**Five-finger robot hand for teaching arms**

**Who needs it and why**
- Public universities and technical colleges buy robot arms through a national framework tender. They want a right hand with five fingers that handles ordinary tools and objects.
- Students will cut the supply in mid-grip. What the hand holds must not fall.

**What it must do**
- Each finger closes on its own. The thumb swings across the palm and also bends.
- Hold 30 kg hooked over the four closed fingers.
- Hold 5 kg on the pad of one straight finger.
- Press with 50 N at the thumb's pad.
- Keep all three loads with the power off.
- Open to closed in 0.5 s, unloaded.
- Fingertips return within 0.3 mm.
- One million grasps.

**Size and mass**
- 210 mm from mounting face to middle fingertip.
- At most 100 mm across the four fingers.
- At most 545 g, since the arm's payload is small.

**Fits the arm**
- Spigot: tube 38 g6 outside, 32 inside, 13.5 mm long. It has a flat 15 mm from its axis, on the side of the back of the hand, with an open-ended slot 17 mm wide.
- Four radial M3 threads, 5.6 mm from the mounting face, at 45° to the flat.
- One eight-contact push-pull plug, size 1B, enters from the back of the hand: 24 V DC, 45 W at most, and RS485.

**Surroundings and upkeep**
- Indoors, 5 to 40 °C, with oily workpieces.
- The college's technician replaces worn soft surfaces with hand tools.

**Volume and cost**
- 2,000 a year.
- Works cost at most €1,500. The tender has a price ceiling.

**Our shop**
- A mid-sized maker of robot components, with turning, milling, grinding, gear cutting, sheet metal work, welding and electronics assembly.
- Regular suppliers for castings, forgings, plastics, rubber, sintered and powder-moulded metal, extrusions, springs, heat treatment and coatings.

# The design

**What the loads ask of a finger**

The 30 kg hook sounds like the hard case, but it isn't. Shared by four closed fingers it is 75 N each, about 22 mm from the knuckle axis, so 1.6 N m. The 5 kg on one straight finger is worse. I take the load 74.5 mm from the knuckle and 38 mm from the middle joint, which is beyond the middle of every finger's pad.

I don't want a motor in every joint. Eleven joints would take five motors more than six, at nearly 18 g each, and the cost aim rules them out too. So the middle joint follows the knuckle through a link, and the load works on both joints: 50 × (74.5 + 1.06 × 38) = 5.7 N m. That sizes the whole finger train. The thumb, with 50 N at its pad's middle, gets 50 × (49 + 2.2 × 27) = 5.4 N m at its bend in the same way.

**Holding without power**

Motors in a forearm with tendons are out, because the arm ends at a 38 mm spigot. The motors must sit in the palm, where 100 mm of width leaves each finger less than 25 mm. A 12 mm brushless gearmotor, 29 mm long behind its mounting face, fits there with knuckles 21 to 22 mm apart.

For holding, the choice is a brake on each motor or gearing that cannot be driven backwards. Six brakes add length, current and price. A single-start worm of module 0.6 and 7.8 mm pitch diameter has a lead angle of 4.4°. Its load tries to turn it on an arm of 0.30 mm. Friction resists on 4.3 mm at the flanks and 2.3 mm at the thrust face, so it locks above a friction of 0.30 / 6.6, about 0.045. Greased steel on bronze should lie above that, but the margin under vibration needs testing.

A worm that keeps the grip also keeps a trapped hand. So each finger's worm has a 1.5 mm hex socket in its free end, and a plugged hole in the back shell leads the key to it. One turn opens the knuckle by about 11°. With 790 N on the wheel's teeth, from 5 kg on a straight finger's pad, the key needs 790 × (0.1 × 6.6 − 0.30) = 284 N mm at a friction of 0.1. The gearhead's drag comes on top, so the release has to be tried under load. A key goes in the box, to hang by the arm. It upsets the saved turn counts, so after a release the host must order a search for the zeros before the hand grips again.

**Where the wheel goes**

The obvious place for the worm wheel is the knuckle axis. With 22 teeth the centres are 10.5 mm apart and the worm's housing has a radius of 5.9, so it would reach 16.4 mm behind the axis. The finger is only 8.7 mm deep there.

I put the wheel 12.8 mm lower, in the palm, and lean the worm by 25°. A crank on the wheel pulls the finger through a short link. For 80° at the knuckle the wheel turns 119°.

When the finger is straight the link's lever about the knuckle is 5.37 mm, so it pulls with 5.74 / 0.00537, about 1,070 N. That puts 5.2 N m on the wheel and 790 N on its teeth. I estimate 480 MPa in the crank's cheeks, too much for bronze, so the crank is a tempered steel fork keyed into the bronze wheel. The link's pin in the finger is a hardened 2.5 mm dowel.

The motor gives 1.8 mN m rated. Through 32 : 1 at 80 % and 22 : 1 at 37 % that is 0.37 N m at the wheel and 0.4 at the knuckle; the peak is 1.1 N m. The motors close the fingers, and the locked worms carry the heavy loads.

The coupling link runs from behind the knuckle to the palm side of the middle joint. The crossing makes the tip curl by about 83° while the knuckle turns 80°. A tension spring, 3.2 N open and 7.5 N closed, keeps its pins and the worm on one side of their play. That is my answer to the 0.3 mm.

**The thumb's two axes**

The thumb swings 60° about an axis leaning 12° out of the palm, with the fingers' motor, worm and tooth count. It bends 30° about a second axis that crosses the first.

The fingers' gearing gives only 1.04 N m at its peak, against 5.4 needed. I use a sector of a 48-tooth wheel and a 90 : 1 gearhead: 5 mN m × 90 × 0.72 × 48 × 0.37 = 5.75 N m. With 80 : 1 it would be 5.1 N m, too little for 50 N at the pad's middle. At 46,000 rev/min unloaded it turns 64°/s, so 30° takes 0.47 s. The 0.5 s leaves little room for more reduction. One bronze bracket is both swing post and sector, so the bend load passes through no joint between them.

**Frame and wrist**

Each finger is a complete module on a steel carrier, with two M2 screws and two dowels. Under 50 N at the pad the carrier tips about its lower edge, 105 mm away. The screws are 6 mm from that edge, so each takes about 440 N, or 210 MPa.

The modules and the thumb's base sit on a 7075 frame 5.5 mm thick, with ribs between the motors. The same load puts about 8 N m on the wrist joint. Two lugs carry the frame forward over the front pair of screws, which would otherwise have nothing to bite in. They take about 240 N each.

**Making 2,000 a year**

The cost aim decides the finger layout. All four fingers share carrier, gearing, links and inner segment; only the outer segments, in three lengths, and the little finger's pad differ. That makes 8,000 inner segments a year from one die, so the segments are die-cast in A380. They need draft and a straight pull for the slide. Only fits, threads and screw seats are machined: fork faces are milled, and opposite holes reamed in line.

Carriers and links are small, intricate and highly loaded, so they are metal injection moulded. Frame, collar, neck and thumb base are milled or turned. The palm covers are moulded PC-ABS; the back shell's four key holes lean away from the mould's pull and are drilled. Pads, plugs and the thumb's bellows are NBR, for the oil.

**Power and leads**

A round board in the wrist steps 24 V down to 18 V. The main board under the back cover has six motor bridges, and force is judged from motor current, which saves touch sensors. Each motor has one flat lead with a service loop. The thumb's bend lead passes close to the swing axis, inside the bellows. The motors' encoders are absolute within a turn, and the turn counts are saved when the supply falls. The hand therefore wakes without letting go.

**Putting it together**

Each carrier gets bush, worm, nut and gearmotor first, while the end play can still be set. Then come links, segments, wheel and pivots. The four modules go on the frame, then the finished thumb, and the palm shell comes down over it. Neck, wrist board, light ring and collar follow, then the main board, the back shell and its four plugs. The palm pad and bellows go on last. They are meant to peel off again, and the shells' screws are beneath them.

**Check against the brief**

The changes named below are still missing from the model that follows. All hold up its release, the one that frees a hand trapped by the thumb first of all.

- Length: met, 119.5 + 36.5 + 54 = 210 mm.
- Width: met, 88 mm across the fanned fingers against 100.
- Mass: missed. My sum is about 600 g against 545. The steel carriers and six motors are the price of the holding loads. At least 55 g must come off. Titanium carriers, about 2 cm³ each and 3.4 g/cm³ lighter, save only 4 × 2 × 3.4 = 27 g and have to be worked out in strength and cost; the other 28 g must come out of frame and wrist. If that falls short, I must ask the buyer whether the arm can carry the rest.
- Hook of 30 kg, and 5 kg on one finger: to be tested, with proof loads and under vibration. Gearing, carrier screws and wrist are sized for 5 kg at 38 mm from the middle joint; at the very tip of the middle finger it would ask 7.4 N m instead of 5.7, and the bronze teeth have yet to be worked out for that.
- Thumb, 50 N: to be tested at the pad's middle, missed on its outer third. At 22 mm from the tip joint, bellows and load ask 4.95 N m of a 5.75 N m peak, which the motor gives only for a moment before the worm keeps it. At the pad's middle, 27 mm out, an 80 : 1 gearhead would press with about 47 N; 90 : 1 gives 47 × 90 / 80 = 53 N. The load's lever is 49 mm plus 2.2 times the distance out. For 50 N it may be (5.75 − 0.05) / 50 = 114 mm, which is reached about 29 mm out; beyond that the press is weaker, and the closing time allows no more reduction. A stronger bend motor has to be found, or the buyer asked whether 50 N up to there is enough. The 53 N rests on estimated efficiencies, so press and closing both have to be tested.
- Closing time: 0.30 s for fingers and 0.47 s for the thumb's bend at no-load speed; to be tested with starting and friction.
- Return within 0.3 mm, one million grasps, temperature and oil: to be tested. The thumb's swing has no spring against its play: 0.05 mm at the teeth is 0.05 × 70 / 6.6 = 0.5 mm at the thumb's tip. One must be added, unless the bellows prove to do its work.
- Power: to be tested. The 18 V rail at 2.5 A is already 45 W, and the converter's loss comes on top, so the controller holds the rail to 2.2 A. With the converter taken at 90 % that is 18 × 2.2 / 0.9 = 44 W.
- Arm interface: met in its nominal sizes and in the bore's fit; the flat is still to be toleranced. The pocket is 38 H7 across and 14 mm deep, with the flat, the four M3 holes and the 1B socket, which brings in 24 V and RS485. On the g6 spigot it has 0.009 to 0.050 mm of play. Both flats lie 15 mm from the axis, so the pocket's must lie a little further out, or it may not go on.
- Soft surfaces: to be tried. Palm pad and bellows are stuck on with contact adhesive, to peel off by hand; for the bonded fingertip pads a way of removal has to be worked out.
- Cost: not costed. Quotes, for the six gearmotors first, have to show whether €1,500 can be kept. Shared finger parts, one motor size, no brakes and no touch sensors serve it.

Weak spots remain. A straight finger pinches with only about 10 N at the motor's peak; the buyer must say if that suits the tools. There is no overload clutch, so a hard blow goes into the gearing; what blow the teeth can bear is still to be calculated. The joints are open on the palm side, so the oil test must also show whether they need covers. The release without power is missed at the thumb, so a student's hand could stay trapped under it. The thumb's bend worm points into the palm, so there the tip's pivot must pull out from the side instead. That pivot sits between two locked screws and carries the grip; how to free it and pull it quickly has to be worked out.

design.py (build123d, millimetres) builds the pieces and their assembly, and ends with product, the parts list, where each made piece names the folder of its shop programs. Part 1 of 3:

FILE: design.py
"""Five-finger right hand: six worm drives, eleven joints. The palm faces -y, the thumb is on the +x side."""

import functools
import math
from bisect import bisect
from itertools import accumulate, pairwise

from build123d import *


# ---- Fits
PRESS, RUN = 0.02, 0.03  # a reamed hole under or over its pin
LEAD_IN = 0.3  # the chamfer on a pin's end and at the mouth of its hole
PIN_D, AXLE_D, PIVOT_D = 2, 3, 4
BUSH_D, BUSH_L, BUSH_PRESS = 5, 1.8, 0.03
BUSH_PROUD, SIDE_PLAY, FORK_STOCK = 0.15, 0.05, 0.35  # a tongue's bushes stand proud of it, and take the side loads on the milled faces of its fork
HEAD_D, HEAD_H, HEAD_SEAT_D = 5.4, 1.1, 5.9  # the pivots' wafer-head screws
M2_CLEAR, M2_HEAD, M2_SINK, M25_CLEAR = 2.4, 4, 4.5, 2.9

# ---- Wrist
COLLAR_H, COLLAR_D, COLLAR_CROWN, COLLAR_END_D, NECK_D = 17, 47, 8, 44, 42.5
SPIGOT_D, SPIGOT_DEEP, SPIGOT_FLAT, SPIGOT_LEAD_IN = 38, 14, 15, 0.5  # the pocket for the arm's spigot
# That spigot is a tube of 38 g6 x 32, 13.5 long, with four radial M3. It has the pocket's flat, and in the flat a slot 17 wide and open at its end:
# the slot passes the socket and its nut, and the bore takes the screws' heads and the socket's leads
ARM_SCREW_Z, ARM_SCREW_D, ARM_SINK_D = 5.6, 3.2, 5.8  # four M3 of ISO 7046, at 45 degrees off the palm's centre line
SOCKET_Z, SOCKET_D, SOCKET_FLATS, SOCKET_SEAT_D, SOCKET_SEAT_Y = 8.5, 12, 10.5, 14.6, 20.5  # push-pull socket, size 1B, M12 x 1
FLOOR_WINDOW = (8.5, -8.5)  # half width and front edge of the opening in the collar's floor
RING_H, RING_WALL = 3, 1.5
NECK_Z, PALM_Z = COLLAR_H + RING_H, 26
NECK_ROOM_D, NECK_ROOF, NECK_LIP, NECK_PLAY = 37.5, 23.4, 0.6, 0.1
NECK_WINDOW = (-6, 6, 12.2, 17.2)  # for the main board's lead
POST_R, POST_D, POST_SHOULDER_D, POST_RIB_W, POST_SINK, POST_THREAD = 13.5, 5.6, 6.8, 7.2, 0.6, 6.4
POSTS = [(POST_R * math.cos(math.radians(a)), POST_R * math.sin(math.radians(a))) for a in (30, 150, 210, 330, 270)]
FRAME_POSTS, NECK_POST = POSTS[:4], POSTS[4]  # the screws of four reach the frame
RECESS_D = 2 * (POST_R + RUN) + POST_D  # in the collar, centres the posts
FOOT_DOWELS, FOOT_SCREW = [(-5.5, 7), (5.5, 7)], (0, 7)
FOOT_THREAD, FOOT_SCREW_THREAD, DOWEL_DEEP = 7, 4.6, 3.6
WRIST_BOARD_D, BOARD_T = 39.2, 1.0

# ---- Palm skin. Rows: z, left and right edge, front and back at the four fingers,
# fullness of the front and the back, depth of the valleys between the fingers in front and behind
PALM_ROWS = [
    (24, -20, 20.2, -21.2, -21.2, -21.2, -21.2, 21, 21, 21, 21, 2.3, 1.8, 0, 0),
    (32, -25.8, 26.3, -21.5, -21.5, -21.5, -21.5, 23, 23, 23, 23, 2.3, 2, 0, 0),
    (42, -32.2, 33.4, -20.5, -20.5, -21.5, -22, 24, 25.2, 25.2, 25, 2.5, 2.3, 0, 0),
    (55, -36.7, 38.4, -17, -17.5, -21, -22, 24.5, 26.5, 26.5, 26, 2.8, 2.6, 0, 0),
    (70, -39.2, 41.2, -11, -11, -16, -18, 25.5, 27.8, 27.8, 27, 3.2, 2.9, 0, 0),
    (82, -40.6, 42.1, -4.5, -4.5, -8, -11, 27, 29.2, 29.2, 28, 3.8, 3.4, 0, 0.3),
    (92, -41.5, 42.4, -2, -0.7, -2, -5, 28.8, 30.6, 30, 28.5, 4.6, 4.2, 0, 1.8),
    (100, -42, 42.4, -1.7, 1.1, -0.7, -3, 29, 31.3, 30, 28, 5.4, 4.8, 1, 3.6),
    (107, -42.2, 42.3, -0.8, 2.5, -0.6, -1.7, 27.2, 30.5, 28.6, 26.3, 5.8, 5.2, 3.4, 5.5),
    (114, -42.4, 42.2, 3, 5.5, 3, 2, 23, 27.6, 25.8, 22.6, 5.8, 5.5, 5.5, 4.5),
    (122, -42.6, 42.2, 7, 8.5, 7, 5, 20.8, 23.2, 21.2, 20.8, 5.8, 5.5, 5.5, 1.5),
]
SEAM_Y, SEAM_LEAN = 8.5, 6  # the shells part on a plane through this y at the wrist, leaning back
WEB_X, WEB_Z, WEB_GAP, VALLEY_W = (-21.6, 0.3, 21.6), 107, 2.2, 4.5
SHELL_WALL, RIM_WALL, PAD_T = 1.3, 1.1, 0.8
KNUCKLE_RIM = [(-20, -16.5), (-11.2, -11.2), (-6, -5.8, 6), (3.4, -4.5, 4), (6.4, -0.8, 2), (20, 0.4)]  # side view of the shells' edge under a finger
PALM_RIM = [*KNUCKLE_RIM[:3], (-3, -5.3, 6), (20, -5)]  # the palm shell's edge, clear of the closed finger's cheeks
PAD_INSET, PAD_CORNER = 9.5, 4  # from the seam
PAD_TOP = [(-48, 90.8), (-36, 91.1), (-25, 91), (-11, 92.2), (4, 95.3), (19, 97.2), (31, 97.1), (39, 95.7), (48, 93)]
PAD_LINES = [[(-36.5, 74.5), (-25.5, 74.8), (-11, 78.4), (4, 85.3), (15.5, 94.3)],
             [(-30.7, 45.6), (-22.8, 55.6), (-11.3, 67.3), (3.5, 80.2), (17, 88.7), (31.5, 93)],
             [(-17.5, 29), (-14.8, 43.5), (-10, 59.3), (-1, 70.8), (9.5, 78.2)]]
PAD_DOTS = [(-16, 29), (3, 29), (4, 40), (6, 60), (8, 74), (17, 84), (27, 90), (35, 92), (31, 94.8), (19, 95), (4, 93.2), (-11, 90), (-36.5, 89), (-36, 70), (-31, 48), (-24, 36)]  # the dotted field
DOT_PITCH, DOT_R, DOT_H, LINE_D = 2.9, 0.7, 0.3, 1.0
THUMB_WINDOW = [(10.3, 31, 7), (50, 31), (50, 85.5), (21, 85.5, 10), (10.3, 63, 25)]  # in the palm shell, under the pad
PALM_BOSSES, PALM_GRIP = [(-19.5, 80.5), (21, 91), (-23, 52.6), (-3, 32)], 2
BACK_BOSSES, BACK_SCREW_L = [(-19, 73), (20.6, 76), (-17.8, 33), (5.5, 32)], (16, 16, 13, 13)

# ---- Frame and main board
FRAME_Y, FRAME_T = 4.3, 5.5
RIB_Y, RIB_Z = 12.8, 57.5  # the back and the lower end of the ribs on the three struts
FOOT_LUG = (8.9, 14.5, -9.6, 33)  # two lugs reach forward over the wrist's front screws: inside, outside, front, top
SEAT_GRIP, SEAT_TOP, MOTOR_SLOT = 1.35, -21.8, (7, -60)  # under each finger, in its frame
BRACE_Y = 2.6  # the front of the braces before the two outer seats
FRAME_EDGE = [(-28, 80), (-28, 46, 6), (-17.5, PALM_Z), (17.5, PALM_Z), (29.5, 40, 6), (29.5, 80)]
FRAME_STEP = 1.5  # off the front of the little finger's corner, where the shell comes close
FRAME_WINDOW = (-12, 1, 46, 53)
MAIN_BOARD_Y, MAIN_BOARD_Z, BOARD_POST_D = 15.3, 49, 4.6
MAIN_BOARD_EDGE = [(-20, -13, 2), (21, -13, 2), (30, -2, 4), (30, 13, 2), (-28, 13, 2), (-28, -2, 4)]
BOARD_POSTS = [(-24.5, 48), (26.5, 48), (4.9, 38.7)]
TOP_PLUGS = {"little": -21, "ring": -10, "thumb swing": 1, "middle": 12, "index": 23}  # along the board's upper edge
BEND_PLUG, WRIST_PLUG, PLUG_RISE = 13.2, -5.5, 1.5  # along its lower edge
BASE_SCREWS, BASE_THREAD = [(9.5, 53), (23, 53), (16.2, 50)], 5.2  # of the thumb's base
BASE_DOWELS, BASE_DOWEL = [(9.5, 48.2), (24.6, 44)], 2.5

# ---- Worm drive. Own frame: z along the worm, the wheel on its -y side, the motor below
MODULE, FLANK, BACKLASH, WORM_PITCH_D, WORM_L = 0.6, 25, 0.05, 7.8, 5.2  # the backlash lets the centres close by 0.054
TEETH, SECTOR_TEETH = 22, 48  # the wheels of the fingers and the thumb's swing; the whole circle of the sector that bends the thumb
LEAD = math.pi * MODULE
HELIX = math.degrees(math.atan(MODULE / WORM_PITCH_D))
CENTRES, BEND_CENTRES = ((MODULE * n + WORM_PITCH_D) / 2 for n in (TEETH, SECTOR_TEETH))
WHEEL_TIP, SECTOR_TIP = (MODULE * (n / 2 + 1) for n in (TEETH, SECTOR_TEETH))
THROAT, THROAT_HALF, RIM_CHAMFER = 0.3, 2, 0.7  # a rim stands that much over the tips in its middle; the teeth wrap the worm that far to each side
WHEEL_W, WHEEL_WEB, CRANK_R, EYE_R, EYE_NECK, WAIST_R = 5.6, 2.6, 7.2, 2.2, 6.6, 3.3
WHEEL_SLOT, WHEEL_FLATS = WHEEL_W + 0.2, [(5.1, 0), (3.5, -43)]  # where the crank's bridge and the drive link pass: distance, direction
KEY_END, KEY_ANGLE = WHEEL_FLATS[1]  # the crank's key lies square to the link's flat, so that the keyway's loaded wall runs right up to that flat and ends square
CRANK_HALF, KEY_TAIL, KEY_NECK, KEY_CORNERS = 3.2, -4.6, -1, (2.4, 1.6)  # along the key: its far end, and where the arm leaves it; the small corner is on the loaded flank
JOURNAL_D, THRUST_D, THRUST_Z, WORM_END = 3, 5.4, -2.9, -8  # a grip presses the worm on the nose of its nut
TIP_Z, WORM_ROOM_D, WORM_ROOM_Z, BORE_END = (3.5, 5.2), 9.5, 2.75, 7.4  # the bush at its other end, and the bore round it
TIP_JOURNAL_D, TIP_PRESS = JOURNAL_D - RUN, 0.015  # that bush closes as it is pressed in, and still leaves 0.045 of play
RELEASE_HEX, RELEASE_PLUG = (1.5, 2), (3, 7.8, 6)  # a key opens a locked finger: the socket in the worm's free end, width and depth; the plug before it in the back shell, diameter, start and length
WORM_SHELL_R, WORM_CAP = 5.9, [(5.9, 2.6), (3.5, 5.2), (2.9, 6.1)]  # a housing's outside, and over that bush: radius, z
NUT_D, NUT_PITCH, NUT_Z, NUT_NOSE_D, NUT_ROOM = 10, 0.5, (-9.6, -7.6, -5), 6.2, (4.6, -6)  # its end, and where its pilot starts and ends
NUT_THREAD_Z, PILOT_PLAY, DRIVER_SLOT = -7.3, 0.02, (1.2, 0.8)  # how far a housing is tapped; beyond that it is reamed for the pilot; width and depth of the nut's slot
NOSE_D, NOSE_FLAT, NOSE_Z, MOTOR_Z, MOTOR_SCREW_Z, MOTOR_SCREW_L = 10, 4.5, -9.8, -13.3, -11.3, 2.5  # the gearhead's pilot, with a flat for a set screw
MOTOR_D, GEARHEAD_L, MOTOR_L, ENCODER_L = 12, 10.5, 15.5, 3
MOTOR_END = MOTOR_Z - GEARHEAD_L - MOTOR_L - ENCODER_L
TANG_W, TANG_SLOT, TANG_L, COUPLING_D = 1.6, 1.7, 1.8, 4  # the worm's tang lies in a slot of the gearhead's shaft
BEND_PILOT_Z, BEND_REACH = -6.8, 1.5  # the thumb's sector needs a longer nose on its nut, which sets thread and motor back
BEND_MOTOR_Z, BEND_STAGE_L, BEND_ENCODER_D = MOTOR_Z - BEND_REACH, 2.5, 10.4  # that gearhead has a third stage

# ---- Fingers. Own frame: x along the knuckle axis, y to the back, z along the finger; points are (y, z)
FINGERS = {"little": (-33, 13.3, 115.3, -4.5), "ring": (-10.6, 16.3, 119, -3), "middle": (11, 13.7, 119.5, 0), "index": (32.4, 12.3, 116.7, 3)}  # knuckle, fan
MID_JOINT = (-1.5, 36.5)
WHEEL_AT, CRANK_ANGLE, WORM_LEAN = (-2, -12.8), 126, 25
DRIVE_PIN, DRIVE_PIN_D, DRIVE_PIN_X, DRIVE_PIN_L = (-4, 11.8), 2.5, -6.4, 14  # its hole opens in one side of the segment
DRIVE_EYE_R, PIN_LUG_GAP, PIN_LUG_R = 2.3, 2.5, 2.6  # a lug under the arch carries that pin on each side of the link's eye
DRIVE_PRESS, PIN_MOUTH_D, PIN_MOUTH_X = 0.01, 2.6, 5.8  # a light press for the die casting; toward the mouth, where the wall runs out, the hole clears the pin
ANCHOR_PIN, CURL_PIN = (2.6, 3.8), (-3.8, 2.4)  # the coupling link's ends, from the knuckle and from the middle joint
CHEEK_IN, CHEEK_OUT, CHEEK_R, CHEEK_FLOOR = 4.2, 6, 3.7, -5
BOSS_BEVEL = (1.3, 30)  # on the anchor pin's boss: where it starts from the pin's axis, and its angle
CARRIER_BACK, GREASE_WINDOW = 13.3, (3, -0.8, 3.3)  # the worm lies open under the back shell: half width, from, to
FOOT_Y, FOOT_Z, FOOT_HALF, GUSSET_IN = -5.5, (-30.4, -22.2), 6.8, 5.2  # the carrier's seat on the frame, and the two gussets that brace it
FOOT_SCREW_AT, FOOT_DOWEL_AT, CARRIER_THREAD, CARRIER_DOWEL = (4, -24.4), (5, -28), 3.4, 1.9  # two of each
SPRING_D, SPRING_WIRE, SPRING_COILS, SPRING_EYE, SPRING_PIN = 3.8, 0.45, 31, (3.5, 10), (2.9, -4.1)  # from the coupling link to a pin in the outer segment
SPRING_HOOK, SPRING_TENSION = 2.3, 1.1  # its ends are coned down to hooks of this inside size; its initial tension in N
SPRING_TROUGH = (8, 7.65, 3)  # in the inner segment's back wall: diameter, its floor at the knuckle, draft
FORK_IN, FORK_OUT, LINK_W, LINK_SLOT, LINK_EYE_R, SHANK_HALF = WHEEL_W / 2 + 0.15, 5, 4, 4.4, 2, 1.5
FORK_FLAT = 1.1  # half the flat on the fork's sides; their edges are bevelled, and so pass the palm shell
TONGUE, TONGUE_R = 4.8, 6.3
MID_FORK, MID_FORK_Z, LIP_HALF = TONGUE + BUSH_PROUD + SIDE_PLAY, 33.4, 5.2  # the fork is milled from its end down to there; below, its cast lips stand back
KNUCKLE_SEAT, MID_SEAT = 8.3, 6.6  # where the screws' heads bear
# Rows: z, half width, front, back, widest line, fullness
INNER_ROWS = [(-6, 9.7, -7.8, 8.8, 0.5, 3.1), (0, 9.5, -7.8, 8.7, 0.5, 3.1), (14, 8.7, -7.7, 8.3, 0.5, 2.8), (22, 8.3, -6.6, 7.9, 0.5, 2.8), (32, 7.8, -6.3, 7.5, 0.5, 2.9), (43, 7.3, -6.2, 7.1, 0.5, 2.9)]
INNER_SIDE = [(-4.4, -4.3, 4.3), (3.2, -4.3, 3), (6, 0.2, 2), (12, 1.4), (12, 33), (6.4, 36, 3), (4, 41.2, 4), (-5.8, 41.2, 4.2), (-6.1, 30), (-12, 26), (-12, 17.5), (-5.2, 9.1, 9)]
INNER_ROOM = [(-7, 6.3, -6.4, 7.3, 1.1), (8, 6.1, -6.2, 7, 1.1), (12, 5.55, -5.1, 6.7, 1.4), (MID_FORK_Z - 0.2, LIP_HALF + 0.1, -4.85, 6.2, 1.6),
              (MID_FORK_Z + 0.5, MID_FORK - FORK_STOCK + 0.1, -4.8, 6.1, 1.1), (44, MID_FORK - FORK_STOCK, -4.7, 5.9, 1.1)]  # z, half width, front, back, corner
ARCH_Z, THROAT_Z, NOTCH_Z = 14.5, 27, 32.4
OUTER_ROOT = [(-8, 7.5, -6.2, 7.3, 1.5, 2.7), (0, 7.5, -6.3, 7, 1.5, 2.7)]
PAD_ROW = (7.4, -6.7, 5.9, 1.5, 2.6)  # where the pad starts
TIP_ROWS = [(-23, 7.1, 0, 12.6, 8.6, 2.5), (-17, 7.05, -2.4, 11.2, 7.2, 2.5), (-11.5, 7, -4.8, 9.6, 5.3, 2.4), (-7, 6.8, -5.3, 7.7, 3.3, 2.4), (-3, 5.6, -3.9, 4.4, 1.4, 2.3), (-0.8, 3.3, -1.7, 1.8, 0.4, 2.2), (0, 0.9, -0.4, 0.4, 0, 2)]  # from the tip
TIP_Y, PAD_START, TIP_PAD_CORNER = -7.7, 9, 1.5
OUTERS = {"short": (36.5, 0, 0), "long": (47, 0, 0), "middle": (47, -1.5, 7)}  # length; how far the padded end is moved forward and out
SHOULDER = [(-9, 6.3), (3.6, 7.2, 5), (9, 0.5)]
NAIL_HALF, NAIL_L, NAIL_DEEP = 5.6, 11.3, 0.6
KEY_HALF, KEY_DEEP = 2.5, 2  # the pad's key in the segment

# ---- Thumb. Its segments have frames like a finger's
SWING_AT, SWING_LEAN, SWING_OPEN = (19.5, -15.3, 48.7), 12, -32  # the swing axis leans out of the palm
SWING_WHEEL_Z, BEND_Z, THUMB_RISE = -9.2, 5.5, 49  # along it: its wheel, and where the bend axis crosses it
BRACKET_W, BRACKET_WEB, BRACKET_HALF, BRACKET_TOP = 6, 2.6, 4, 12.5  # the bracket is post and worm sector in one
SECTOR_STOP_Z, SECTOR_STOP_Y, OVERRUN = 10.6, 9.2, 4  # its end meets a wall of the inner segment that far past open
SECTOR_GROOVE = 3.2  # the width of the throat in its rim
SWING_W, CLEVIS_H, CLEVIS_R, CLEVIS_CONE, CLEVIS_GAP = 5, 3.8, 5.6, (1.4, 2), BRACKET_W + 0.1  # the swing wheel's hub is slotted, and grips the post between two cheeks
SWING_FLATS = [(5.1, 0), (5.7, -45), (5.7, -84)]  # where the bend worm's housing passes, and where its teeth would brush the pad and the bellows
SWING_STOP, STOP_L = (4.8, 2.55), 6  # a pin beside the post, whose face meets it 4 degrees past each end of the swing
LUG_T, LUG_R, BOX_HALF, BOX_Y, COLUMN_Y = 3.6, 3.6, 5.9, 4.4, 7.6
BASE_X, BASE_FOOT_Z, BASE_WINDOW = (MOTOR_Z, 7.3), (37, 57), ((7, 5.9, 0), (5.2, 5.9, CLEVIS_H + 1), (5.2, 7.1, 0))  # half width, floor, and how far over the wheel
EAR_HALF, EAR_R, BEND_SHAFT_L = 5.7, 3.8, 11
THUMB_JOINT, THUMB_KINK, THUMB_ANCHOR, THUMB_CURL_PIN = (14.6, 50.2), 4, (6, 1.6), (-4.6, 2.2)
THUMB_FORK_Z, THUMB_CUFF = 43.2, (30, 50)  # where the fork starts, and where the bellows' cuff lies
THUMB_TONGUE, THUMB_SEAT, THUMB_SEAT_D = 6, 7.6, 5.1
THUMB_FORK, THUMB_FORK_BACK = THUMB_TONGUE + BUSH_PROUD + SIDE_PLAY, 22.7
THUMB_HEEL = [(-6.6, 2), (-6.4, -0.3, 2), (-1.1, -3.6, 3.5), (1.2, -3.6, 3.5), (6.6, 0.4), (13, 0.7)]  # the tongue's end is round about its bushes
HEEL_RELIEF_HALF, HEEL_RELIEF_Z = THUMB_TONGUE + BUSH_PROUD - BUSH_L, -1.8  # between the bushes it is cut back, and passes the encoder by 0.95 or more
COIL_WIRE, COIL_R, COIL_PITCH, COIL_ENDS, COIL_LEGS = 0.6, 2.45, 0.64, (56, 1782), (8.7, 11.3)  # the torsion spring on the tip's pivot; its ends' angles
KNEE_R, KNEE_ANGLE, SHIN_L = 1, 43, 3  # its first leg is bent down beside the encoder
THUMB_INNER_ROWS = [(8, 7.5, 6.4, 25.6, 17.4, 2.3), (27.7, 8.1, 4.8, 25.7, 16.8, 2.3), (39.7, 8.7, 4.6, 25.7, 15.4, 2.4), (47.7, 8.8, 4.8, 25.6, 15, 2.6), (57.7, 8.5, 5.4, 25.4, 15, 2.6)]
THUMB_SIDE = [(-1.6, 38.2), (8.9, 34.7), (14.9, 27.7), (14.9, 9.2), (17.4, 9), (23.4, 9.4), (30.4, 20), (30.4, 46.7), (20.9, 49.2, 3), (17.4, 54.9, 3.6), (12.2, 54.9, 3.6), (4.8, 47.1, 2), (-1.6, 44.7)]
THUMB_OUTER_ROWS = [(-9, 8.9, -9.2, 10.3, -1, 2.6), (0, 9.1, -9.2, 10.3, 3.5, 2.6), (16, 9, -9, 9.8, 4.3, 2.5), (26, 8.3, -7, 9.2, 4.4, 2.4), (32, 6.7, -4, 8.1, 4.5, 2.3), (36, 4, 0.2, 6.3, 4.6, 2.2), (37.5, 0.9, 4.1, 5, 4.6, 2)]
THUMB_SHOULDER = [(-12, 7.4), (3.6, 5.2, 4), (7.6, -0.6)]
THUMB_PAD_START, THUMB_NAIL = 16, (6, 15)
# Bellows rings: centre, bearing, rise, roll, half width, half height; the step down to the land beside it, at the sides and at the thumb's back
FOLDS = [
    (23.1, -11.2, 58.1, -57, -3, -10, 16.8, 29.3, 0, 0),
    (24.2, -13, 57.6, -57, -3, -10, 16.8, 29.3, 1.5, 1.2),
    (29.4, -16.6, 56.9, -52, 1, -10, 17.3, 26.9, 2.1, 2),
    (33.3, -20.2, 57.9, -55, 7, -9, 16.1, 25.3, 2.4, 1.7),
    (37.7, -26.4, 60.5, -52, 12, -6, 15.4, 21.9, 2.4, 1.9),
    (41.2, -29.5, 62.4, -55, 17, -3, 14.2, 19.7, 2.4, 1.5),
    (45.6, -34.2, 65.3, -50, 23, 0, 13.9, 16.6, 2.4, 1.4),
    (48.1, -35.9, 67.1, -48, 29, 2, 12.8, 14.5, 1.7, 1),
    (50.6, -38.4, 69.1, -43, 32, 6, 11.1, 13, 0, 0),
]
FOLD_LEAN, FOLD_R = 0.5, 0.9  # of a step, and of a ridge's edges
BELLOWS_WALL, BELLOWS_LAND = 0.9, 2.2


# ======== Shapes that several pieces share

def along(rows, s, keys=None):
    """The row at s, on curves through the rows that never overshoot them."""
    keys = keys or [r[0] for r in rows]
    rates = [[(v - u) / (q - p) for u, v in zip(a, b)] for (a, b), (p, q) in zip(pairwise(rows), pairwise(keys))]
    slopes = [rates[0], *([2 * p * q / (p + q) if p * q > 0 else 0 for p, q in zip(a, b)] for a, b in pairwise(rates)), rates[-1]]
    k = min(max(bisect(keys, s) - 1, 0), len(rows) - 2)
    h = keys[k + 1] - keys[k]
    t = (s - keys[k]) / h
    return [(1 + 2 * t) * (1 - t) ** 2 * a + t * (1 - t) ** 2 * h * p + t * t * (3 - 2 * t) * b + t * t * (t - 1) * h * q for a, b, p, q in zip(rows[k], rows[k + 1], slopes[k], slopes[k + 1])]


def half_oval(half, high, n, count):
    """Evenly spaced points on half a superellipse, as fractions of its half width and height."""
    turns = [k * math.pi / 600 for k in range(601)]
    fine = [(math.copysign(abs(math.cos(t)) ** (2 / n), math.cos(t)), math.sin(t) ** (2 / n) if 0 < k < 600 else 0) for k, t in enumerate(turns)]
    run = [0, *accumulate(math.hypot((b[0] - a[0]) * half, (b[1] - a[1]) * high) for a, b in pairwise(fine))]
    spots = [(bisect(run, s := run[-1] * k / count) - 1, s) for k in range(1, count)]
    return [fine[0], *(tuple(a + (b - a) * (s - run[i]) / (run[i + 1] - run[i]) for a, b in zip(fine[i], fine[i + 1])) for i, s in spots), fine[-1]]


def limb(rows, count=26):
    """A smooth solid along z through rows (z, half width, front, back, widest line, fullness)."""
    keys = [0, *accumulate(math.hypot(b[0] - a[0], b[1] - a[1]) for a, b in pairwise(rows))]
    wires = []
    for k in range(count):
        z, half, front, back, mid, n = along(rows, keys[-1] * k / (count - 1), keys)
        points = [(half * u, mid + (back - mid) * v, z) for u, v in half_oval(half, 0.9 * half, n, 12)[:-1]]
        points += [(-half * u, mid + (front - mid) * v, z) for u, v in half_oval(half, 0.9 * half, n, 12)[:-1]]
        wires.append(Wire([Edge.make_spline(points[18:] + points[:18], periodic=True, parameters=list(range(25)))]))
    return Solid.make_loft(wires)


def turned(point, angle, about=(0, 0)):
    a = math.radians(angle)
    y, z = point[0] - about[0], point[1] - about[1]
    return about[0] + y * math.cos(a) - z * math.sin(a), about[1] + y * math.sin(a) + z * math.cos(a)


def outline(*corners):
    """A flat face through corners (u, v) or (u, v, radius)."""
    edges, ends = [], []
    for k, c in enumerate(corners):
        at, before, after = (Vector(*p[:2]) for p in (c, corners[k - 1], corners[(k + 1) % len(corners)]))
        a, b = (before - at).normalized(), (after - at).normalized()
        half = math.radians(a.get_angle(b)) / 2
        r = c[2] if len(c) > 2 else 0
        ends.append((at + a * r / math.tan(half), at + b * r / math.tan(half)))
        if r:
            edges.append(Edge.make_three_point_arc(ends[-1][0], at + (a + b).normalized() * (r / math.sin(half) - r), ends[-1][1]))
    edges += [Edge.make_line(ends[k - 1][1], ends[k][0]) for k in range(len(corners)) if (ends[k - 1][1] - ends[k][0]).length > 1e-6]
    face = Face(Wire(edges))
    return face if face.normal_at().Z > 0 else -face


def belt(*wheels):
    """The face inside a belt that runs anticlockwise round circles (u, v, radius); it passes behind those of negative radius."""
    spans = []
    for (u, v, r), (p, q, s) in pairwise([*wheels, wheels[0]]):
        side = math.atan2(q - v, p - u) - math.acos((r - s) / math.hypot(p - u, q - v))
        spans.append(side)
    on = lambda w, a: (w[0] + w[2] * math.cos(a), w[1] + w[2] * math.sin(a))
    edges = []
    for k, w in enumerate(wheels):
        a, b = spans[k - 1], spans[k]
        sweep = (b - a) % math.tau if w[2] > 0 else -((a - b) % math.tau)
        edges += [Edge.make_three_point_arc(on(w, a), on(w, a + sweep / 2), on(w, b)), Edge.make_line(on(w, b), on(wheels[(k + 1) % len(wheels)], b))]
    return Face(Wire(edges))


def across(face, x0, x1=None):
    """A side view (y, z), drawn out along x; with one size, to both sides."""
    x0, x1 = (-x0, x0) if x1 is None else (x0, x1)
    return Solid.extrude(Plane.YZ.offset(x0) * face, (x1 - x0, 0, 0))


def through(face, y0, y1):
    """A front view (x, z), drawn out along y."""
    return Solid.extrude(Plane.XZ.offset(-y0) * face, (0, y1 - y0, 0))


def rod(d, start, way, length):
    return Solid.make_cylinder(d / 2, length, Plane(start, z_dir=way))


def cross_hole(d, at, half=12):
    return rod(d, (-half, *at), (1, 0, 0), 2 * half)


def cone(d0, d1, start, way, length):
    return Solid.make_cone(d0 / 2, d1 / 2, length, Plane(start, z_dir=way))


def sunk(d, start, way, length):
    """A hole with a lead-in at its mouth, and room for the countersink before it."""
    return rod(d, start, way, length).fuse(cone(d + 2 * (LEAD_IN + 1), d - 0.2, Vector(start) - Vector(way).normalized(), way, LEAD_IN + 1.1))


def led_in(d, at, half, both=False):
    """A cross hole with a lead-in at x = half, or on both sides."""
    return cross_hole(d, at).fuse(*(sunk(d, (s * half, *at), (-s, 0, 0), 1) for s in (1, -1)[:1 + both]))


def block(x0, x1, y0, y1, z0, z1):
    return Solid.make_box(x1 - x0, y1 - y0, z1 - z0, Plane((x0, y0, z0)))


def oblong(u0, u1, v0, v1, r):
    return outline((u0, v0, r), (u1, v0, r), (u1, v1, r), (u0, v1, r))


# ======== Where things stand

def knuckle(name):
    x, y, z, fan = FINGERS[name]
    return Pos(x, y, z) * Rot(0, fan, 0)


MID = Pos(0, *MID_JOINT)
THUMB_BASE = Pos(*SWING_AT) * Rot(SWING_LEAN, 0, 0)
BRACKET = THUMB_BASE * Rot(0, 0, SWING_OPEN + 90)  # its -y points along the thumb
THUMB = BRACKET * Pos(0, 0, BEND_Z) * Rot(0, 0, 180) * Rot(THUMB_RISE - 90, 0, 0)
THUMB_TIP = THUMB * Pos(0, *THUMB_JOINT) * Rot(THUMB_KINK, 0, 0)
FINGER_WHEEL = Pos(0, *WHEEL_AT) * Rot(CRANK_ANGLE, 0, 0) * Plane.YZ.location
FINGER_WORM = Pos(0, *WHEEL_AT) * Rot(-WORM_LEAN, 0, 0) * Pos(0, CENTRES, 0)
BEND_WHEEL = Plane.YZ.location
BEND_WORM = Pos(0, BEND_CENTRES, 0) * Rot(0, 180, 0) * Rot(0, 0, 90)  # its set screw is at the side
SWING_WHEEL = Pos(0, 0, SWING_WHEEL_Z) * Rot(0, 0, -90)
SWING_WORM = Pos(0, CENTRES, SWING_WHEEL_Z) * Rot(0, 90, 0)
CRANK_PIN = turned((WHEEL_AT[0] + CRANK_R, WHEEL_AT[1]), CRANK_ANGLE, WHEEL_AT)
FINGER_CURL, SPRING_END = ((MID_JOINT[0] + y, MID_JOINT[1] + z) for y, z in (CURL_PIN, SPRING_PIN))
SPRING = Pos(0, *SPRING_EYE) * Rot(math.degrees(math.atan2(SPRING_EYE[0] - SPRING_END[0], SPRING_END[1] - SPRING_EYE[1])), 0, 0)
SPRING_L = math.dist(SPRING_EYE, SPRING_END) - PIN_D / 2
THUMB_CURL = turned((THUMB_JOINT[0] + THUMB_CURL_PIN[0], THUMB_JOINT[1] + THUMB_CURL_PIN[1]), THUMB_KINK, THUMB_JOINT)
SEAM = Pos(0, SEAM_Y, PALM_Z) * Rot(-SEAM_LEAN, 0, 0)


def seam_y(z):
    return SEAM_Y + (z - PALM_Z) * math.tan(math.radians(SEAM_LEAN))


def ring_place(ring):
    """A bellows ring's frame: x along the thumb, z up."""
    return Pos(*ring[:3]) * Rot(0, 0, ring[3]) * Rot(0, -ring[4], 0) * Rot(ring[5], 0, 0)


# ======== Skin

def palm_line(z, side):
    """Points across the palm (side -1) or the back (+1) at height z, from seam to seam."""
    row = along(PALM_ROWS, z)
    heights, n, valley = (row[3:7], row[11], row[13]) if side < 0 else (row[7:11], row[12], row[14])
    centre, half, y0 = (row[1] + row[2]) / 2, (row[2] - row[1]) / 2, seam_y(z)
    stations = [(-1.3, heights[0]), *zip((-0.78, -0.26, 0.26, 0.78), heights), (1.3, heights[3])]
    points = []
    for u, v in half_oval(half, abs(heights[1] - y0), n, 44):
        x = centre + (half - 0.5 * v) * u
        high = abs(along(stations, u)[1] - y0) - valley * sum(math.exp(-(((x - web) / VALLEY_W) ** 2)) for web in WEB_X)
        points.append(Vector(x, y0 + side * high * v, z))
    return points


def shell_wall(z, side):
    wall = SHELL_WALL + PAD_T * (side < 0)
    return along([(0, wall), (95, wall), (103, RIM_WALL), (130, RIM_WALL)], z)[1]


@functools.cache
def palm_half(side, depth=0):
    """One half of the palm's skin, running a little past the seam; with depth, what lies that far under it (None: inside the shell)."""
    wires = []
    for k in range(29):
        z = PALM_ROWS[0][0] + (PALM_ROWS[-1][0] - PALM_ROWS[0][0]) * k / 28
        points, higher = palm_line(z, side), palm_line(z + 0.2, side)
        under = shell_wall(z, side) if depth is None else depth
        line = []
        for i, p in enumerate(points):
            way = (points[min(i + 1, len(points) - 1)] - points[max(i - 1, 0)]).normalized()
            inward = Vector(-way.Y, way.X) * side
            line.append(p + inward * under * math.hypot(1, (higher[i] - p).dot(inward) / 0.2))
        past = Vector(0, -side * 2.4, 0)
        line = [line[0] + past + Vector(0.05, 0, 0), *line, line[-1] + past - Vector(0.05, 0, 0)]
        wires.append(Wire([Edge.make_spline(line, parameters=list(range(len(line)))), Edge.make_line(line[-1], line[0])]))
    return Solid.make_loft(wires)


def outer_rows(kind):
    length, forward, out = OUTERS[kind]
    half, front, back, mid, n = PAD_ROW
    tip = [(z + length, w, f + TIP_Y, b + TIP_Y, m + TIP_Y, p) for z, w, f, b, m, p in TIP_ROWS]
    return [*OUTER_ROOT, *((z + out, w, f + forward, b + forward, m + forward, p) for z, w, f, b, m, p in [(PAD_START, *PAD_ROW), *tip])]


# ======== Worm drive

@functools.cache
def make_worm():
    tip, root = WORM_PITCH_D / 2 + MODULE, WORM_PITCH_D / 2 - 1.25 * MODULE
    half = lambda r: LEAD / 4 + (r - WORM_PITCH_D / 2) * math.tan(math.radians(FLANK))
    groove = Plane.XZ * outline((root, -half(root)), (tip + 0.1, -half(tip + 0.1)), (tip + 0.1, half(tip + 0.1)), (root, half(root)))
    turn = Solid.sweep(groove, Wire([Edge.make_helix(LEAD, LEAD, root)]), is_frenet=True).rotate(Axis.Z, 90)
    journal, end, collar, top, thrust = JOURNAL_D / 2, TIP_JOURNAL_D / 2, THRUST_D / 2, TIP_Z[1], TIP_Z[0] - RUN
    with BuildPart() as worm:
        with BuildSketch(Plane.XZ):
            Polygon((0, WORM_END), (journal - LEAD_IN, WORM_END), (journal, WORM_END + LEAD_IN), (journal, THRUST_Z), (collar, THRUST_Z), (collar, -WORM_L / 2), (tip, -WORM_L / 2),
                    (tip, WORM_L / 2), (BUSH_D / 2 - 0.1, thrust), (end, thrust), (end, top - LEAD_IN), (end - LEAD_IN, top), (0, top), align=None)
        revolve(axis=Axis.Z)
        for k in range(-2, 3):
            add(Pos(0, 0, k * LEAD) * turn, mode=Mode.SUBTRACT)
        with Locations(*((s * (TANG_W / 2 + 1), 0, WORM_END) for s in (-1, 1))):  # the tang's flats
            Box(2, 6, 2 * TANG_L, mode=Mode.SUBTRACT)
        with BuildSketch(Plane.XY.offset(top)):
            RegularPolygon(RELEASE_HEX[0] / 2, 6, major_radius=False)
        extrude(amount=-RELEASE_HEX[1], mode=Mode.SUBTRACT)
    return worm.part


def make_worm_bush():
    """Its cone leads it in, and bears on the floor of its seat."""
    bore, seat = (JOURNAL_D + RUN) / 2, (BUSH_D - BUSH_PRESS + TIP_PRESS) / 2
    with BuildPart() as bush:
        with BuildSketch(Plane.XZ):
            Polygon((bore, TIP_Z[0]), (seat, TIP_Z[0]), (seat, TIP_Z[1]), (2, TIP_Z[1] + 0.3), (bore, TIP_Z[1] + 0.3), align=None)
        revolve(axis=Axis.Z)
    return bush.part


def worm_nut(pilot, reach=0):
    """Journal and thrust bearing in one, centred by its pilot: screwed in until the worm binds, backed off 20 degrees for its end play, and held by thread lock."""
    end, thread, bore, room, guide = NUT_Z[0] - reach, NUT_Z[1] - reach, (JOURNAL_D + RUN) / 2, NUT_ROOM[0] / 2, (WORM_ROOM_D - PILOT_PLAY) / 2
    run_in = NUT_D / 2 - guide
    with BuildPart() as nut:
        with BuildSketch(Plane.XZ):
            Polygon((room, end), (guide, end), (NUT_D / 2, end + run_in), (NUT_D / 2, thread - run_in), (guide, thread), (guide, pilot), (NUT_NOSE_D / 2, THRUST_Z),
                    (bore + LEAD_IN, THRUST_Z), (bore, THRUST_Z - LEAD_IN), (bore, NUT_ROOM[1]), (room, NUT_ROOM[1]), align=None)
        revolve(axis=Axis.Z)
        with Locations((0, 0, end)):
            Box(DRIVER_SLOT[0], 2 * NUT_D, 2 * DRIVER_SLOT[1], mode=Mode.SUBTRACT)
    return nut.part


def make_worm_nut():
    return worm_nut(NUT_Z[2])


def make_bend_nut():
    return worm_nut(BEND_PILOT_Z, BEND_REACH)


def gap_section(teeth, z):
    """The gap about +x that the worm's thread rolls out, z off the wheel's middle. Outside the throat it runs straight on, and lets the grease in."""
    pitch, worm, slope, rise = MODULE * teeth / 2, WORM_PITCH_D / 2, math.tan(math.radians(FLANK)), LEAD / math.tau
    off = max(-THROAT_HALF, min(z, THROAT_HALF))
    deepest, shallowest = math.sqrt((worm + 1.25 * MODULE) ** 2 - off ** 2), worm - MODULE - 0.22 * abs(off)
    flanks = []
    for side in (-1, 1):
        points = []
        for k in range(5):
            depth = deepest + (shallowest - deepest) * k / 4
            r, x = math.hypot(depth, off), pitch + worm - depth
            thread = side * (LEAD / 4 + BACKLASH / 2 - (r - worm) * slope) + rise * math.asin(off / r)
            y = (pitch - x) / (side * slope * depth / r + rise * off / r ** 2)  # the flank's normal passes through the pitch point
            points += [(x, thread)] * (k == 0) + [turned((x, y), math.degrees((thread - y) / pitch))]
        flanks.append(points)
    (a, *left), (b, *right) = flanks
    edges = [Edge.make_line(a, left[0]), Edge.make_spline(left, parameters=list(range(5))), Edge.make_line(left[-1], right[-1]),
             Edge.make_spline(right[::-1], parameters=list(range(5))), Edge.make_line(right[0], b), Edge.make_line(b, a)]
    return Pos(0, 0, z) * Wire(edges).rotate(Axis.Z, math.degrees((z - off) * rise / worm / pitch))


def tooth_gaps(teeth, width, numbers):
    """Throated gaps, counted from one about +x. The worm bears on lines 4 long, on one and a half teeth at a time."""
    spans = [(-width / 2 - 0.1, -THROAT_HALF), [THROAT_HALF * k / 3 for k in range(-3, 4)], (THROAT_HALF, width / 2 + 0.1)]
    low, throat, high = (Solid.make_loft([gap_section(teeth, z) for z in span]) for span in spans)
    gap = throat.fuse(low, high)
    return [gap.rotate(Axis.Z, k * 360 / teeth) for k in numbers]


def toothed_wheel(width):
    with BuildPart() as wheel:
        Cylinder(WHEEL_TIP + THROAT, width)
        chamfer(wheel.edges().filter_by(GeomType.CIRCLE), RIM_CHAMFER)
        Torus(CENTRES, CENTRES - WHEEL_TIP, mode=Mode.SUBTRACT)
        add(tooth_gaps(TEETH, width, range(TEETH)), mode=Mode.SUBTRACT)
    return wheel.part


def on_key(x, y, *radius):
    """A point of the crank, given along its key and across it."""
    return *turned((x, y), KEY_ANGLE), *radius


def key_tail(play=0):
    """The corners from the back of the crank's arm round the far end of its key."""
    half, end = CRANK_HALF + play, KEY_TAIL - play
    return [(EYE_NECK, EYE_R + play, WAIST_R), on_key(KEY_NECK, half, WAIST_R), on_key(end, half, KEY_CORNERS[1] + play), on_key(end, -half, KEY_CORNERS[0] + play)]


def keyway():
    play = PRESS / 2
    return outline(*key_tail(play), on_key(CRANK_R + EYE_R, -CRANK_HALF - play), (CRANK_R + EYE_R, EYE_R + play))


def crank_outline():
    """A key with two parallel flanks, and the arm at an angle to it. The drive link passes the key's end and the arm's waist."""
    a = math.radians(KEY_ANGLE)
    waist = (KEY_END + EYE_R * math.sin(a)) / math.cos(a)
    return outline(*key_tail(), on_key(KEY_END, -CRANK_HALF), (waist, -EYE_R, WAIST_R), (CRANK_R + EYE_R, -EYE_R, EYE_R - 0.01), (CRANK_R + EYE_R, EYE_R, EYE_R - 0.01))


def wheel_flats(flats):
    return [outline(*(turned(p, angle) for p in ((near, -7), (10, -7), (10, 7), (near, 7)))) for near, angle in flats]


@functools.cache
def make_worm_wheel():
    """It turns by a third of a turn at most; a keyway in each face takes the crank."""
    with BuildPart() as wheel:
        add(toothed_wheel(WHEEL_W))
        for flat in wheel_flats(WHEEL_FLATS):
            extrude(flat, WHEEL_W, both=True, mode=Mode.SUBTRACT)
        add([Solid.extrude(Pos(0, 0, s * WHEEL_WEB / 2) * keyway(), (0, 0, s * 2)) for s in (-1, 1)], mode=Mode.SUBTRACT)
        Hole((AXLE_D + RUN) / 2)
    return wheel.part


@functools.cache
def make_crank():
    """A steel fork whose cheeks lie in the wheel's two keyways. 50 N on the open finger's pad put 5.2 N m on it and 480 MPa into the cheeks;
    75 N leave less than 0.01 of set at the eye, even without the retaining compound."""
    with BuildPart() as crank:
        extrude(crank_outline(), WHEEL_W / 2, both=True)
        Box(2 * WHEEL_FLATS[0][0] + 0.1, 12, WHEEL_WEB + 0.1, mode=Mode.SUBTRACT)
        Hole((AXLE_D + RUN) / 2)
        with Locations((CRANK_R, 0)):
            Hole((PIN_D + RUN) / 2)
    return crank.part


def worm_bore(reach=0):
    """What a housing leaves free for bush, worm, nut and the gearmotor's pilot; each step ends in its drill's point."""
    top, seat, nut, room, tip = TIP_Z[1], (NOSE_D + RUN) / 2, NUT_D / 2, WORM_ROOM_D / 2, (BUSH_D - BUSH_PRESS) / 2
    mouth, nose, thread = MOTOR_Z - reach, NOSE_Z - reach, NUT_THREAD_Z - reach
    with BuildPart() as bore:
        with BuildSketch(Plane.XZ):
            Polygon((0, mouth - 1), (seat + LEAD_IN + 1, mouth - 1), (seat, mouth + LEAD_IN), (seat, nose), (nut, nose), (nut, thread), (room, thread), (room, WORM_ROOM_Z),
                    (tip, WORM_ROOM_Z + 0.6 * (room - tip)), (tip, top), (2, top + 0.3), (2, BORE_END), (0, BORE_END), align=None)
        revolve(axis=Axis.Z)
        add(rod(2, (0, NOSE_FLAT, MOTOR_SCREW_Z - reach), (0, 1, 0), 5))
    return bore.part


def motor_room():
    return cone(MOTOR_D + 0.2, MOTOR_D + 0.9, (0, 0, MOTOR_Z), (0, 0, -1), 20)


def worm_core(reach=0):
    """That bore as it is moulded, with draft and stock."""
    with BuildPart() as core:
        with BuildSketch(Plane.XZ):
            Polygon((0, MOTOR_Z - reach - 0.5), (4.5, MOTOR_Z - reach - 0.5), (4.1, 2.6), (1.9, 3.9), (1.6, 7), (0, 7), align=None)
        revolve(axis=Axis.Z)
    return core.part


def worm_shell(reach=0):
    """The metal round that bore."""
    with BuildPart() as shell:
        with BuildSketch(Plane.XZ):
            Polygon((0, MOTOR_Z - reach), (WORM_SHELL_R, MOTOR_Z - reach), *WORM_CAP, (0, WORM_CAP[-1][1]), align=None)
        revolve(axis=Axis.Z)
    return shell.part


# ======== Fingers

def in_worm(y, z):
    return turned((WHEEL_AT[0] + CENTRES + y, WHEEL_AT[1] + z), -WORM_LEAN, WHEEL_AT)


def carrier_slot():
    return [across(belt((*WHEEL_AT, WHEEL_TIP + THROAT + 0.25), (-5.2, -14.6, 7.4)), WHEEL_SLOT / 2), block(-WHEEL_SLOT / 2, WHEEL_SLOT / 2, -10, 3, -12, -4)]


def grease_window():
    half, low, high = GREASE_WINDOW
    return FINGER_WORM * through(oblong(-half, half, low, high, 0.8), 0, 9)


def boss_bevels():
    """They let the anchor pin's boss pass the inner segment's round inside corners."""
    start, angle = BOSS_BEVEL
    inset = math.tan(math.radians(angle))
    wedges = [outline((s * CHEEK_OUT, start), (s * CHEEK_OUT, start + 1), (s * (CHEEK_OUT - inset), start + 1)) for s in (-1, 1)]
    return [Pos(0, *ANCHOR_PIN) * Rot(-WORM_LEAN, 0, 0) * through(wedge, -2, 2) for wedge in wedges]

@functools.cache
def make_knuckle_carrier(machined=True):
    """The front edge of its cheeks stops the drive link's eyes about 3 degrees past open."""
    with BuildSketch() as side:
        add(belt((0, 0, CHEEK_R), (0, -11.5, 4.1), (*ANCHOR_PIN, 2)))
        with Locations(WHEEL_AT):
            Circle(3.2)
        add(outline(in_worm(-CENTRES, -3.15), (-1.6, -16.5), (-1.6, FOOT_Z[1] - 3), in_worm(-5, MOTOR_Z), in_worm(0, MOTOR_Z), in_worm(0, WORM_CAP[0][1]), in_worm(-4.4, 6.1), (3.6, -4)))
    gusset = outline((FOOT_Y, FOOT_Z[1] - 0.3), (0, FOOT_Z[1] - 0.3), WHEEL_AT, (WHEEL_AT[0] - 3.15, WHEEL_AT[1] + 0.3))
    with BuildPart() as carrier:
        add(across(side.sketch.face(), CHEEK_OUT))
        add(boss_bevels(), mode=Mode.SUBTRACT)
        add([FINGER_WORM * worm_shell(), FINGER_WORM * through(outline(*WORM_CAP, *((-x, z) for x, z in reversed(WORM_CAP))), -6, 0)])
        add(FINGER_WORM * through(oblong(-2.2, 2.2, MOTOR_Z, 2 * MOTOR_SCREW_Z - MOTOR_Z + 0.4, 1.5), 0, NOSE_FLAT + MOTOR_SCREW_L + 0.2))  # boss for the set screw
        add(across(outline((FOOT_Y, FOOT_Z[0]), (-1.5, FOOT_Z[0]), (2.5, FOOT_Z[1]), (FOOT_Y, FOOT_Z[1])), FOOT_HALF))
        add([across(gusset, *sorted((s * GUSSET_IN, s * CHEEK_OUT))) for s in (-1, 1)])
        add([FINGER_WORM * motor_room(), grease_window(), Solid.extrude(Pos(0, 0, -30) * outline((-8, CARRIER_BACK - 3.4), (0, CARRIER_BACK + 0.3, 4), (8, CARRIER_BACK - 3.4), (8, 20), (-8, 20)), (0, 0, 25))], mode=Mode.SUBTRACT)
        add(block(-CHEEK_IN, CHEEK_IN, -10, 10, CHEEK_FLOOR, 10), mode=Mode.SUBTRACT)
        add(carrier_slot(), mode=Mode.SUBTRACT)
        add(FINGER_WORM * (worm_bore() if machined else worm_core()), mode=Mode.SUBTRACT)
        if machined:
            add([led_in(BUSH_D - BUSH_PRESS, (0, 0), CHEEK_OUT, True), led_in(PIN_D - PRESS, ANCHOR_PIN, CHEEK_OUT), led_in(AXLE_D - PRESS, WHEEL_AT, CHEEK_OUT)], mode=Mode.SUBTRACT)
            for s in (-1, 1):
                add(rod(2, (s * FOOT_SCREW_AT[0], FOOT_Y, FOOT_SCREW_AT[1]), (0, 1, 0), CARRIER_THREAD), mode=Mode.SUBTRACT)
                add(sunk(PIN_D + RUN, (s * FOOT_DOWEL_AT[0], FOOT_Y, FOOT_DOWEL_AT[1]), (0, 1, 0), CARRIER_DOWEL + 0.3), mode=Mode.SUBTRACT)
    return carrier.part


def fork_plan(eye, far, length, narrow):
    """Seen from the palm, along a link from its forked eye: the fork, its bridge and the shank."""
    plan = outline((-FORK_OUT, -4), (FORK_OUT, -4), (FORK_OUT, 4.6, 1), (2.3, 7.6, 3), (2.3, length - 5.5), (narrow, length - 4.2), (narrow, 2 * length),
                   (-narrow, 2 * length), (-narrow, length - 4.2), (-2.3, length - 5.5), (-2.3, 7.6, 3), (-FORK_OUT, 4.6, 1))
    place = Pos(0, *eye) * Rot(math.degrees(math.atan2(eye[0] - far[0], far[1] - eye[1])), 0, 0)
    side = [(FORK_OUT - 3, -FORK_FLAT - 4), (FORK_OUT, -FORK_FLAT), (FORK_OUT, FORK_FLAT), (FORK_OUT - 3, FORK_FLAT + 4)]
    bevelled = Solid.extrude(Pos(0, 0, -5) * outline(*side, *((-x, -y) for x, y in side)), (0, 0, 2 * length))
    return place * (through(plan, -15, 15) & bevelled), place * across(outline((-6, -5), (6, -5), (6, 11), (0, EYE_R + 1), (-6, EYE_R + 0.2)), FORK_IN)


@functools.cache
def make_drive_link(machined=True):
    plan, gap = fork_plan(CRANK_PIN, DRIVE_PIN, math.dist(CRANK_PIN, DRIVE_PIN), SHANK_HALF)
    with BuildSketch() as side:
        add(belt((*CRANK_PIN, SHANK_HALF), (*DRIVE_PIN, SHANK_HALF)))
        with Locations(CRANK_PIN):
            Circle(LINK_EYE_R)
        with Locations(DRIVE_PIN):
            Circle(DRIVE_EYE_R)
    with BuildPart() as link:
        add(across(side.sketch.face(), 6))
        add(plan, mode=Mode.INTERSECT)
        add(gap, mode=Mode.SUBTRACT)
        if machined:
            add([led_in(PIN_D - PRESS, CRANK_PIN, FORK_OUT), led_in(DRIVE_PIN_D + RUN, DRIVE_PIN, SHANK_HALF)], mode=Mode.SUBTRACT)
    return link.part


def curl_link_outline():
    """It passes behind the knuckle pivot and the drive pin, and in front of the spring and the middle pivot."""
    return belt((*ANCHOR_PIN, 2), (6.2, 11.3, -5), (-2.4, 30.5, 0.9), (*MID_JOINT, -2.3), (*FINGER_CURL, 1.85), (-14, 27.5, -10), (0.1, 11, 1.35), (-1.6, 5.75, -2.25))


@functools.cache
def make_curl_link(machined=True):
    with BuildPart() as link:
        add(across(curl_link_outline(), LINK_W / 2))
        add(cross_hole(2 * LINK_EYE_R - 0.2, ANCHOR_PIN, CHEEK_IN - 0.1))  # the hub fills the carrier's cheeks, so that its pin is only sheared
        add(SPRING * across(outline((-2.8, 0), (0.6, 0, 0.4), (1.5, -2, 0.3), (0.7, -2.4), (0, -1.3, 0.4), (-2.8, -1.6)), 0.8))  # the horn for the spring's hook
        if machined:
            add([led_in(PIN_D + RUN, ANCHOR_PIN, CHEEK_IN - 0.1), led_in(PIN_D + RUN, FINGER_CURL, LINK_W / 2)], mode=Mode.SUBTRACT)
    return link.part


def make_finger_spring():
    """Pulls with 3.2 N open and 7.5 N closed, and so keeps every pin and the worm on the side that a grip loads."""
    return tube(SPRING_D - 2 * SPRING_WIRE, SPRING_D, SPRING_L)


def pin_lugs():
    """The drive pin's two lugs. They run on as ribs, so that the slide draws."""
    front, back, end = DRIVE_PIN[0] - PIN_LUG_R, DRIVE_PIN[0] + PIN_LUG_R, DRIVE_PIN[1] - PIN_LUG_R
    side = across(outline((front, end, PIN_LUG_R - 0.1), (back, end, PIN_LUG_R - 0.1), (back + 0.4, 50), (front, 50)), 8)
    return side.cut(through(outline((-PIN_LUG_GAP, 5), (PIN_LUG_GAP, 5), (PIN_LUG_GAP - 0.4, 55), (0.4 - PIN_LUG_GAP, 55)), -12, 12)).solids()


def spring_trough():
    """The spring swings back into it when the finger is half closed."""
    d, floor, draft = SPRING_TROUGH
    return Pos(0, floor - d / 2, 0) * Rot(draft, 0, 0) * rod(d, (0, 0, -6), (0, 0, 1), 32)


def inner_room():
    room = Solid.make_loft([Pos(0, 0, z) * oblong(-half, half, front, back, r).outer_wire() for z, half, front, back, r in INNER_ROOM], True)
    return room.fuse(spring_trough()).cut(*pin_lugs())


def fork_window(*floor):
    """Seen from the palm or the back: a window that opens into the fork as it is cast."""
    side = [(LIP_HALF, MID_FORK_Z - 0.1), (MID_FORK - FORK_STOCK - 0.1, MID_FORK_Z + 0.6), (MID_FORK - FORK_STOCK - 0.1, 60)]
    return outline(*floor, *side, *((-x, z) for x, z in reversed(side)))


@functools.cache
def make_inner_segment(machined=True):
    with BuildPart() as segment:
        add(limb(INNER_ROWS, 14))
        add(across(outline(*INNER_SIDE), 12), mode=Mode.INTERSECT)
        add(inner_room(), mode=Mode.SUBTRACT)
        add(through(oblong(-5.9, 5.9, -20, ARCH_Z, 5.2), -12, -3).cut(*pin_lugs()), mode=Mode.SUBTRACT)
        extrude(Plane.XZ.offset(1) * fork_window((-LIP_HALF, THROAT_Z, 3.6), (LIP_HALF, THROAT_Z, 3.6)), 8, (0, -1, 0), taper=-1, mode=Mode.SUBTRACT)
        add(through(fork_window((-LIP_HALF, NOTCH_Z - 0.8, 0.9), (0, NOTCH_Z + 1.4, 6), (LIP_HALF, NOTCH_Z - 0.8, 0.9)), 3, 12), mode=Mode.SUBTRACT)
        if machined:
            add(block(-MID_FORK, MID_FORK, -12, 12, MID_FORK_Z, 60), mode=Mode.SUBTRACT)
            for at, seat in (((0, 0), KNUCKLE_SEAT), (MID_JOINT, MID_SEAT)):
                add([led_in(PIVOT_D, at, seat), *(rod(HEAD_SEAT_D, (s * seat, *at), (s, 0, 0), 4) for s in (-1, 1))], mode=Mode.SUBTRACT)
            add([rod(d, (x, *DRIVE_PIN), (1, 0, 0), 20) for d, x in ((DRIVE_PIN_D - DRIVE_PRESS, DRIVE_PIN_X - 0.2), (PIN_MOUTH_D, PIN_MOUTH_X))], mode=Mode.SUBTRACT)
    return segment.part


def widest_line(rows, start, back=0):
    """Side view of the seam between a pad and its segment, from z = start past the tip."""
    tip = rows[-1]
    stations = [start + (tip[0] - start) * k / 6 for k in range(7)]
    points = [(along(rows, z)[4] + back, z) for z in stations]
    slope = (points[-1][0] - points[-2][0]) / (points[-1][1] - points[-2][1])
    return Edge.make_spline([*points, (points[-1][0] + 3 * slope, tip[0] + 3)])


def in_front(line, half, corner=0):
    a, b = line @ 0, line @ 1
    side = Face(Wire([line, *Wire.make_polygon([b, (-30, b.Y), (-30, a.Y - 0.4), a], close=False).edges()]))
    return across(side.fillet_2d(corner, [side.vertices().sort_by_distance(a)[0]]) if corner else side, half)


def key_room(rows, start):
    return in_front(widest_line(rows, start, KEY_DEEP), 12) & through(oblong(-KEY_HALF, KEY_HALF, start + 3, rows[-1][0] - 9, 2), -20, 20)


def pad_room(rows, start):
    """All that a pad takes from its segment: the palm side, and the pocket for its key."""
    return in_front(widest_line(rows, start), 12, TIP_PAD_CORNER).fuse(key_room(rows, start))


def nail(rows, start, half, length):
    """The shallow step that draws a nail on a segment's back."""
    tip = rows[-1][0] - 1.6
    plan = through(outline((-half, tip - length, 2.6), (half, tip - length, 2.6), (half, tip, half - 0.3), (-half, tip, half - 0.3)), -20, 20)
    return plan.cut(in_front(widest_line(rows, start), 12)).cut(Pos(0, -NAIL_DEEP, 0) * limb(rows))


def tongue_side(shoulder):
    return outline(*shoulder, (shoulder[-1][0] + 6, shoulder[-1][1]), (shoulder[-1][0] + 6, -14), (shoulder[0][0] - 6, -14), (shoulder[0][0] - 6, shoulder[0][1]))


def tongue_room(shoulder, half):
    """What is cut from both sides of a tongue, to clear the fork it lies in."""
    return [across(tongue_side(shoulder), *sorted((s * half, s * 12))) for s in (-1, 1)]


def link_slot(back, front, top, heel):
    """The slot for the coupling link and the spring; it runs on inside to z = top where the segment would be solid. heel: its back near the mouth."""
    inside = [(front, 7.1), (front + 0.3, top, 1.2)] if top > 8 else []
    side = outline((-14, 7.2), *inside, (back - 0.3, top, 1.2), *heel, (heel[-1][0] + 0.1, -12), (-14, -12))
    half = LINK_SLOT / 2
    return across(side, 9) & through(outline((-half - 0.55, -13), (half + 0.55, -13), (half - 0.6, 20), (0.6 - half, 20)), -15, 15)


def outer_slot(kind):
    back = 2.8 if kind == "middle" else 3.6
    return link_slot(back, -5.6, PAD_START - 2 + OUTERS[kind][2], [(back, -0.5), (5.2, -3)])


@functools.cache
def outer_segment(kind, machined=True):
    rows, start = outer_rows(kind), PAD_START + OUTERS[kind][2]
    with BuildPart() as segment:
        add(limb(rows))
        add(nail(rows, start, NAIL_HALF, NAIL_L), mode=Mode.SUBTRACT)
        add(pad_room(rows, start), mode=Mode.SUBTRACT)
        add(across(outline((-TONGUE_R, -TONGUE_R, TONGUE_R - 0.1), (3.5, -TONGUE_R, 5), (9, -0.4), (9, 70), (-20, 70), (-20, 5), (-TONGUE_R - 0.5, 1)), 12), mode=Mode.INTERSECT)
        add(outer_slot(kind), mode=Mode.SUBTRACT)
        if machined:
            add(tongue_room(SHOULDER, TONGUE), mode=Mode.SUBTRACT)
            add([led_in(BUSH_D - BUSH_PRESS, (0, 0), TONGUE, True), *(led_in(PIN_D - PRESS, at, TONGUE) for at in (CURL_PIN, SPRING_PIN))], mode=Mode.SUBTRACT)
    return segment.part
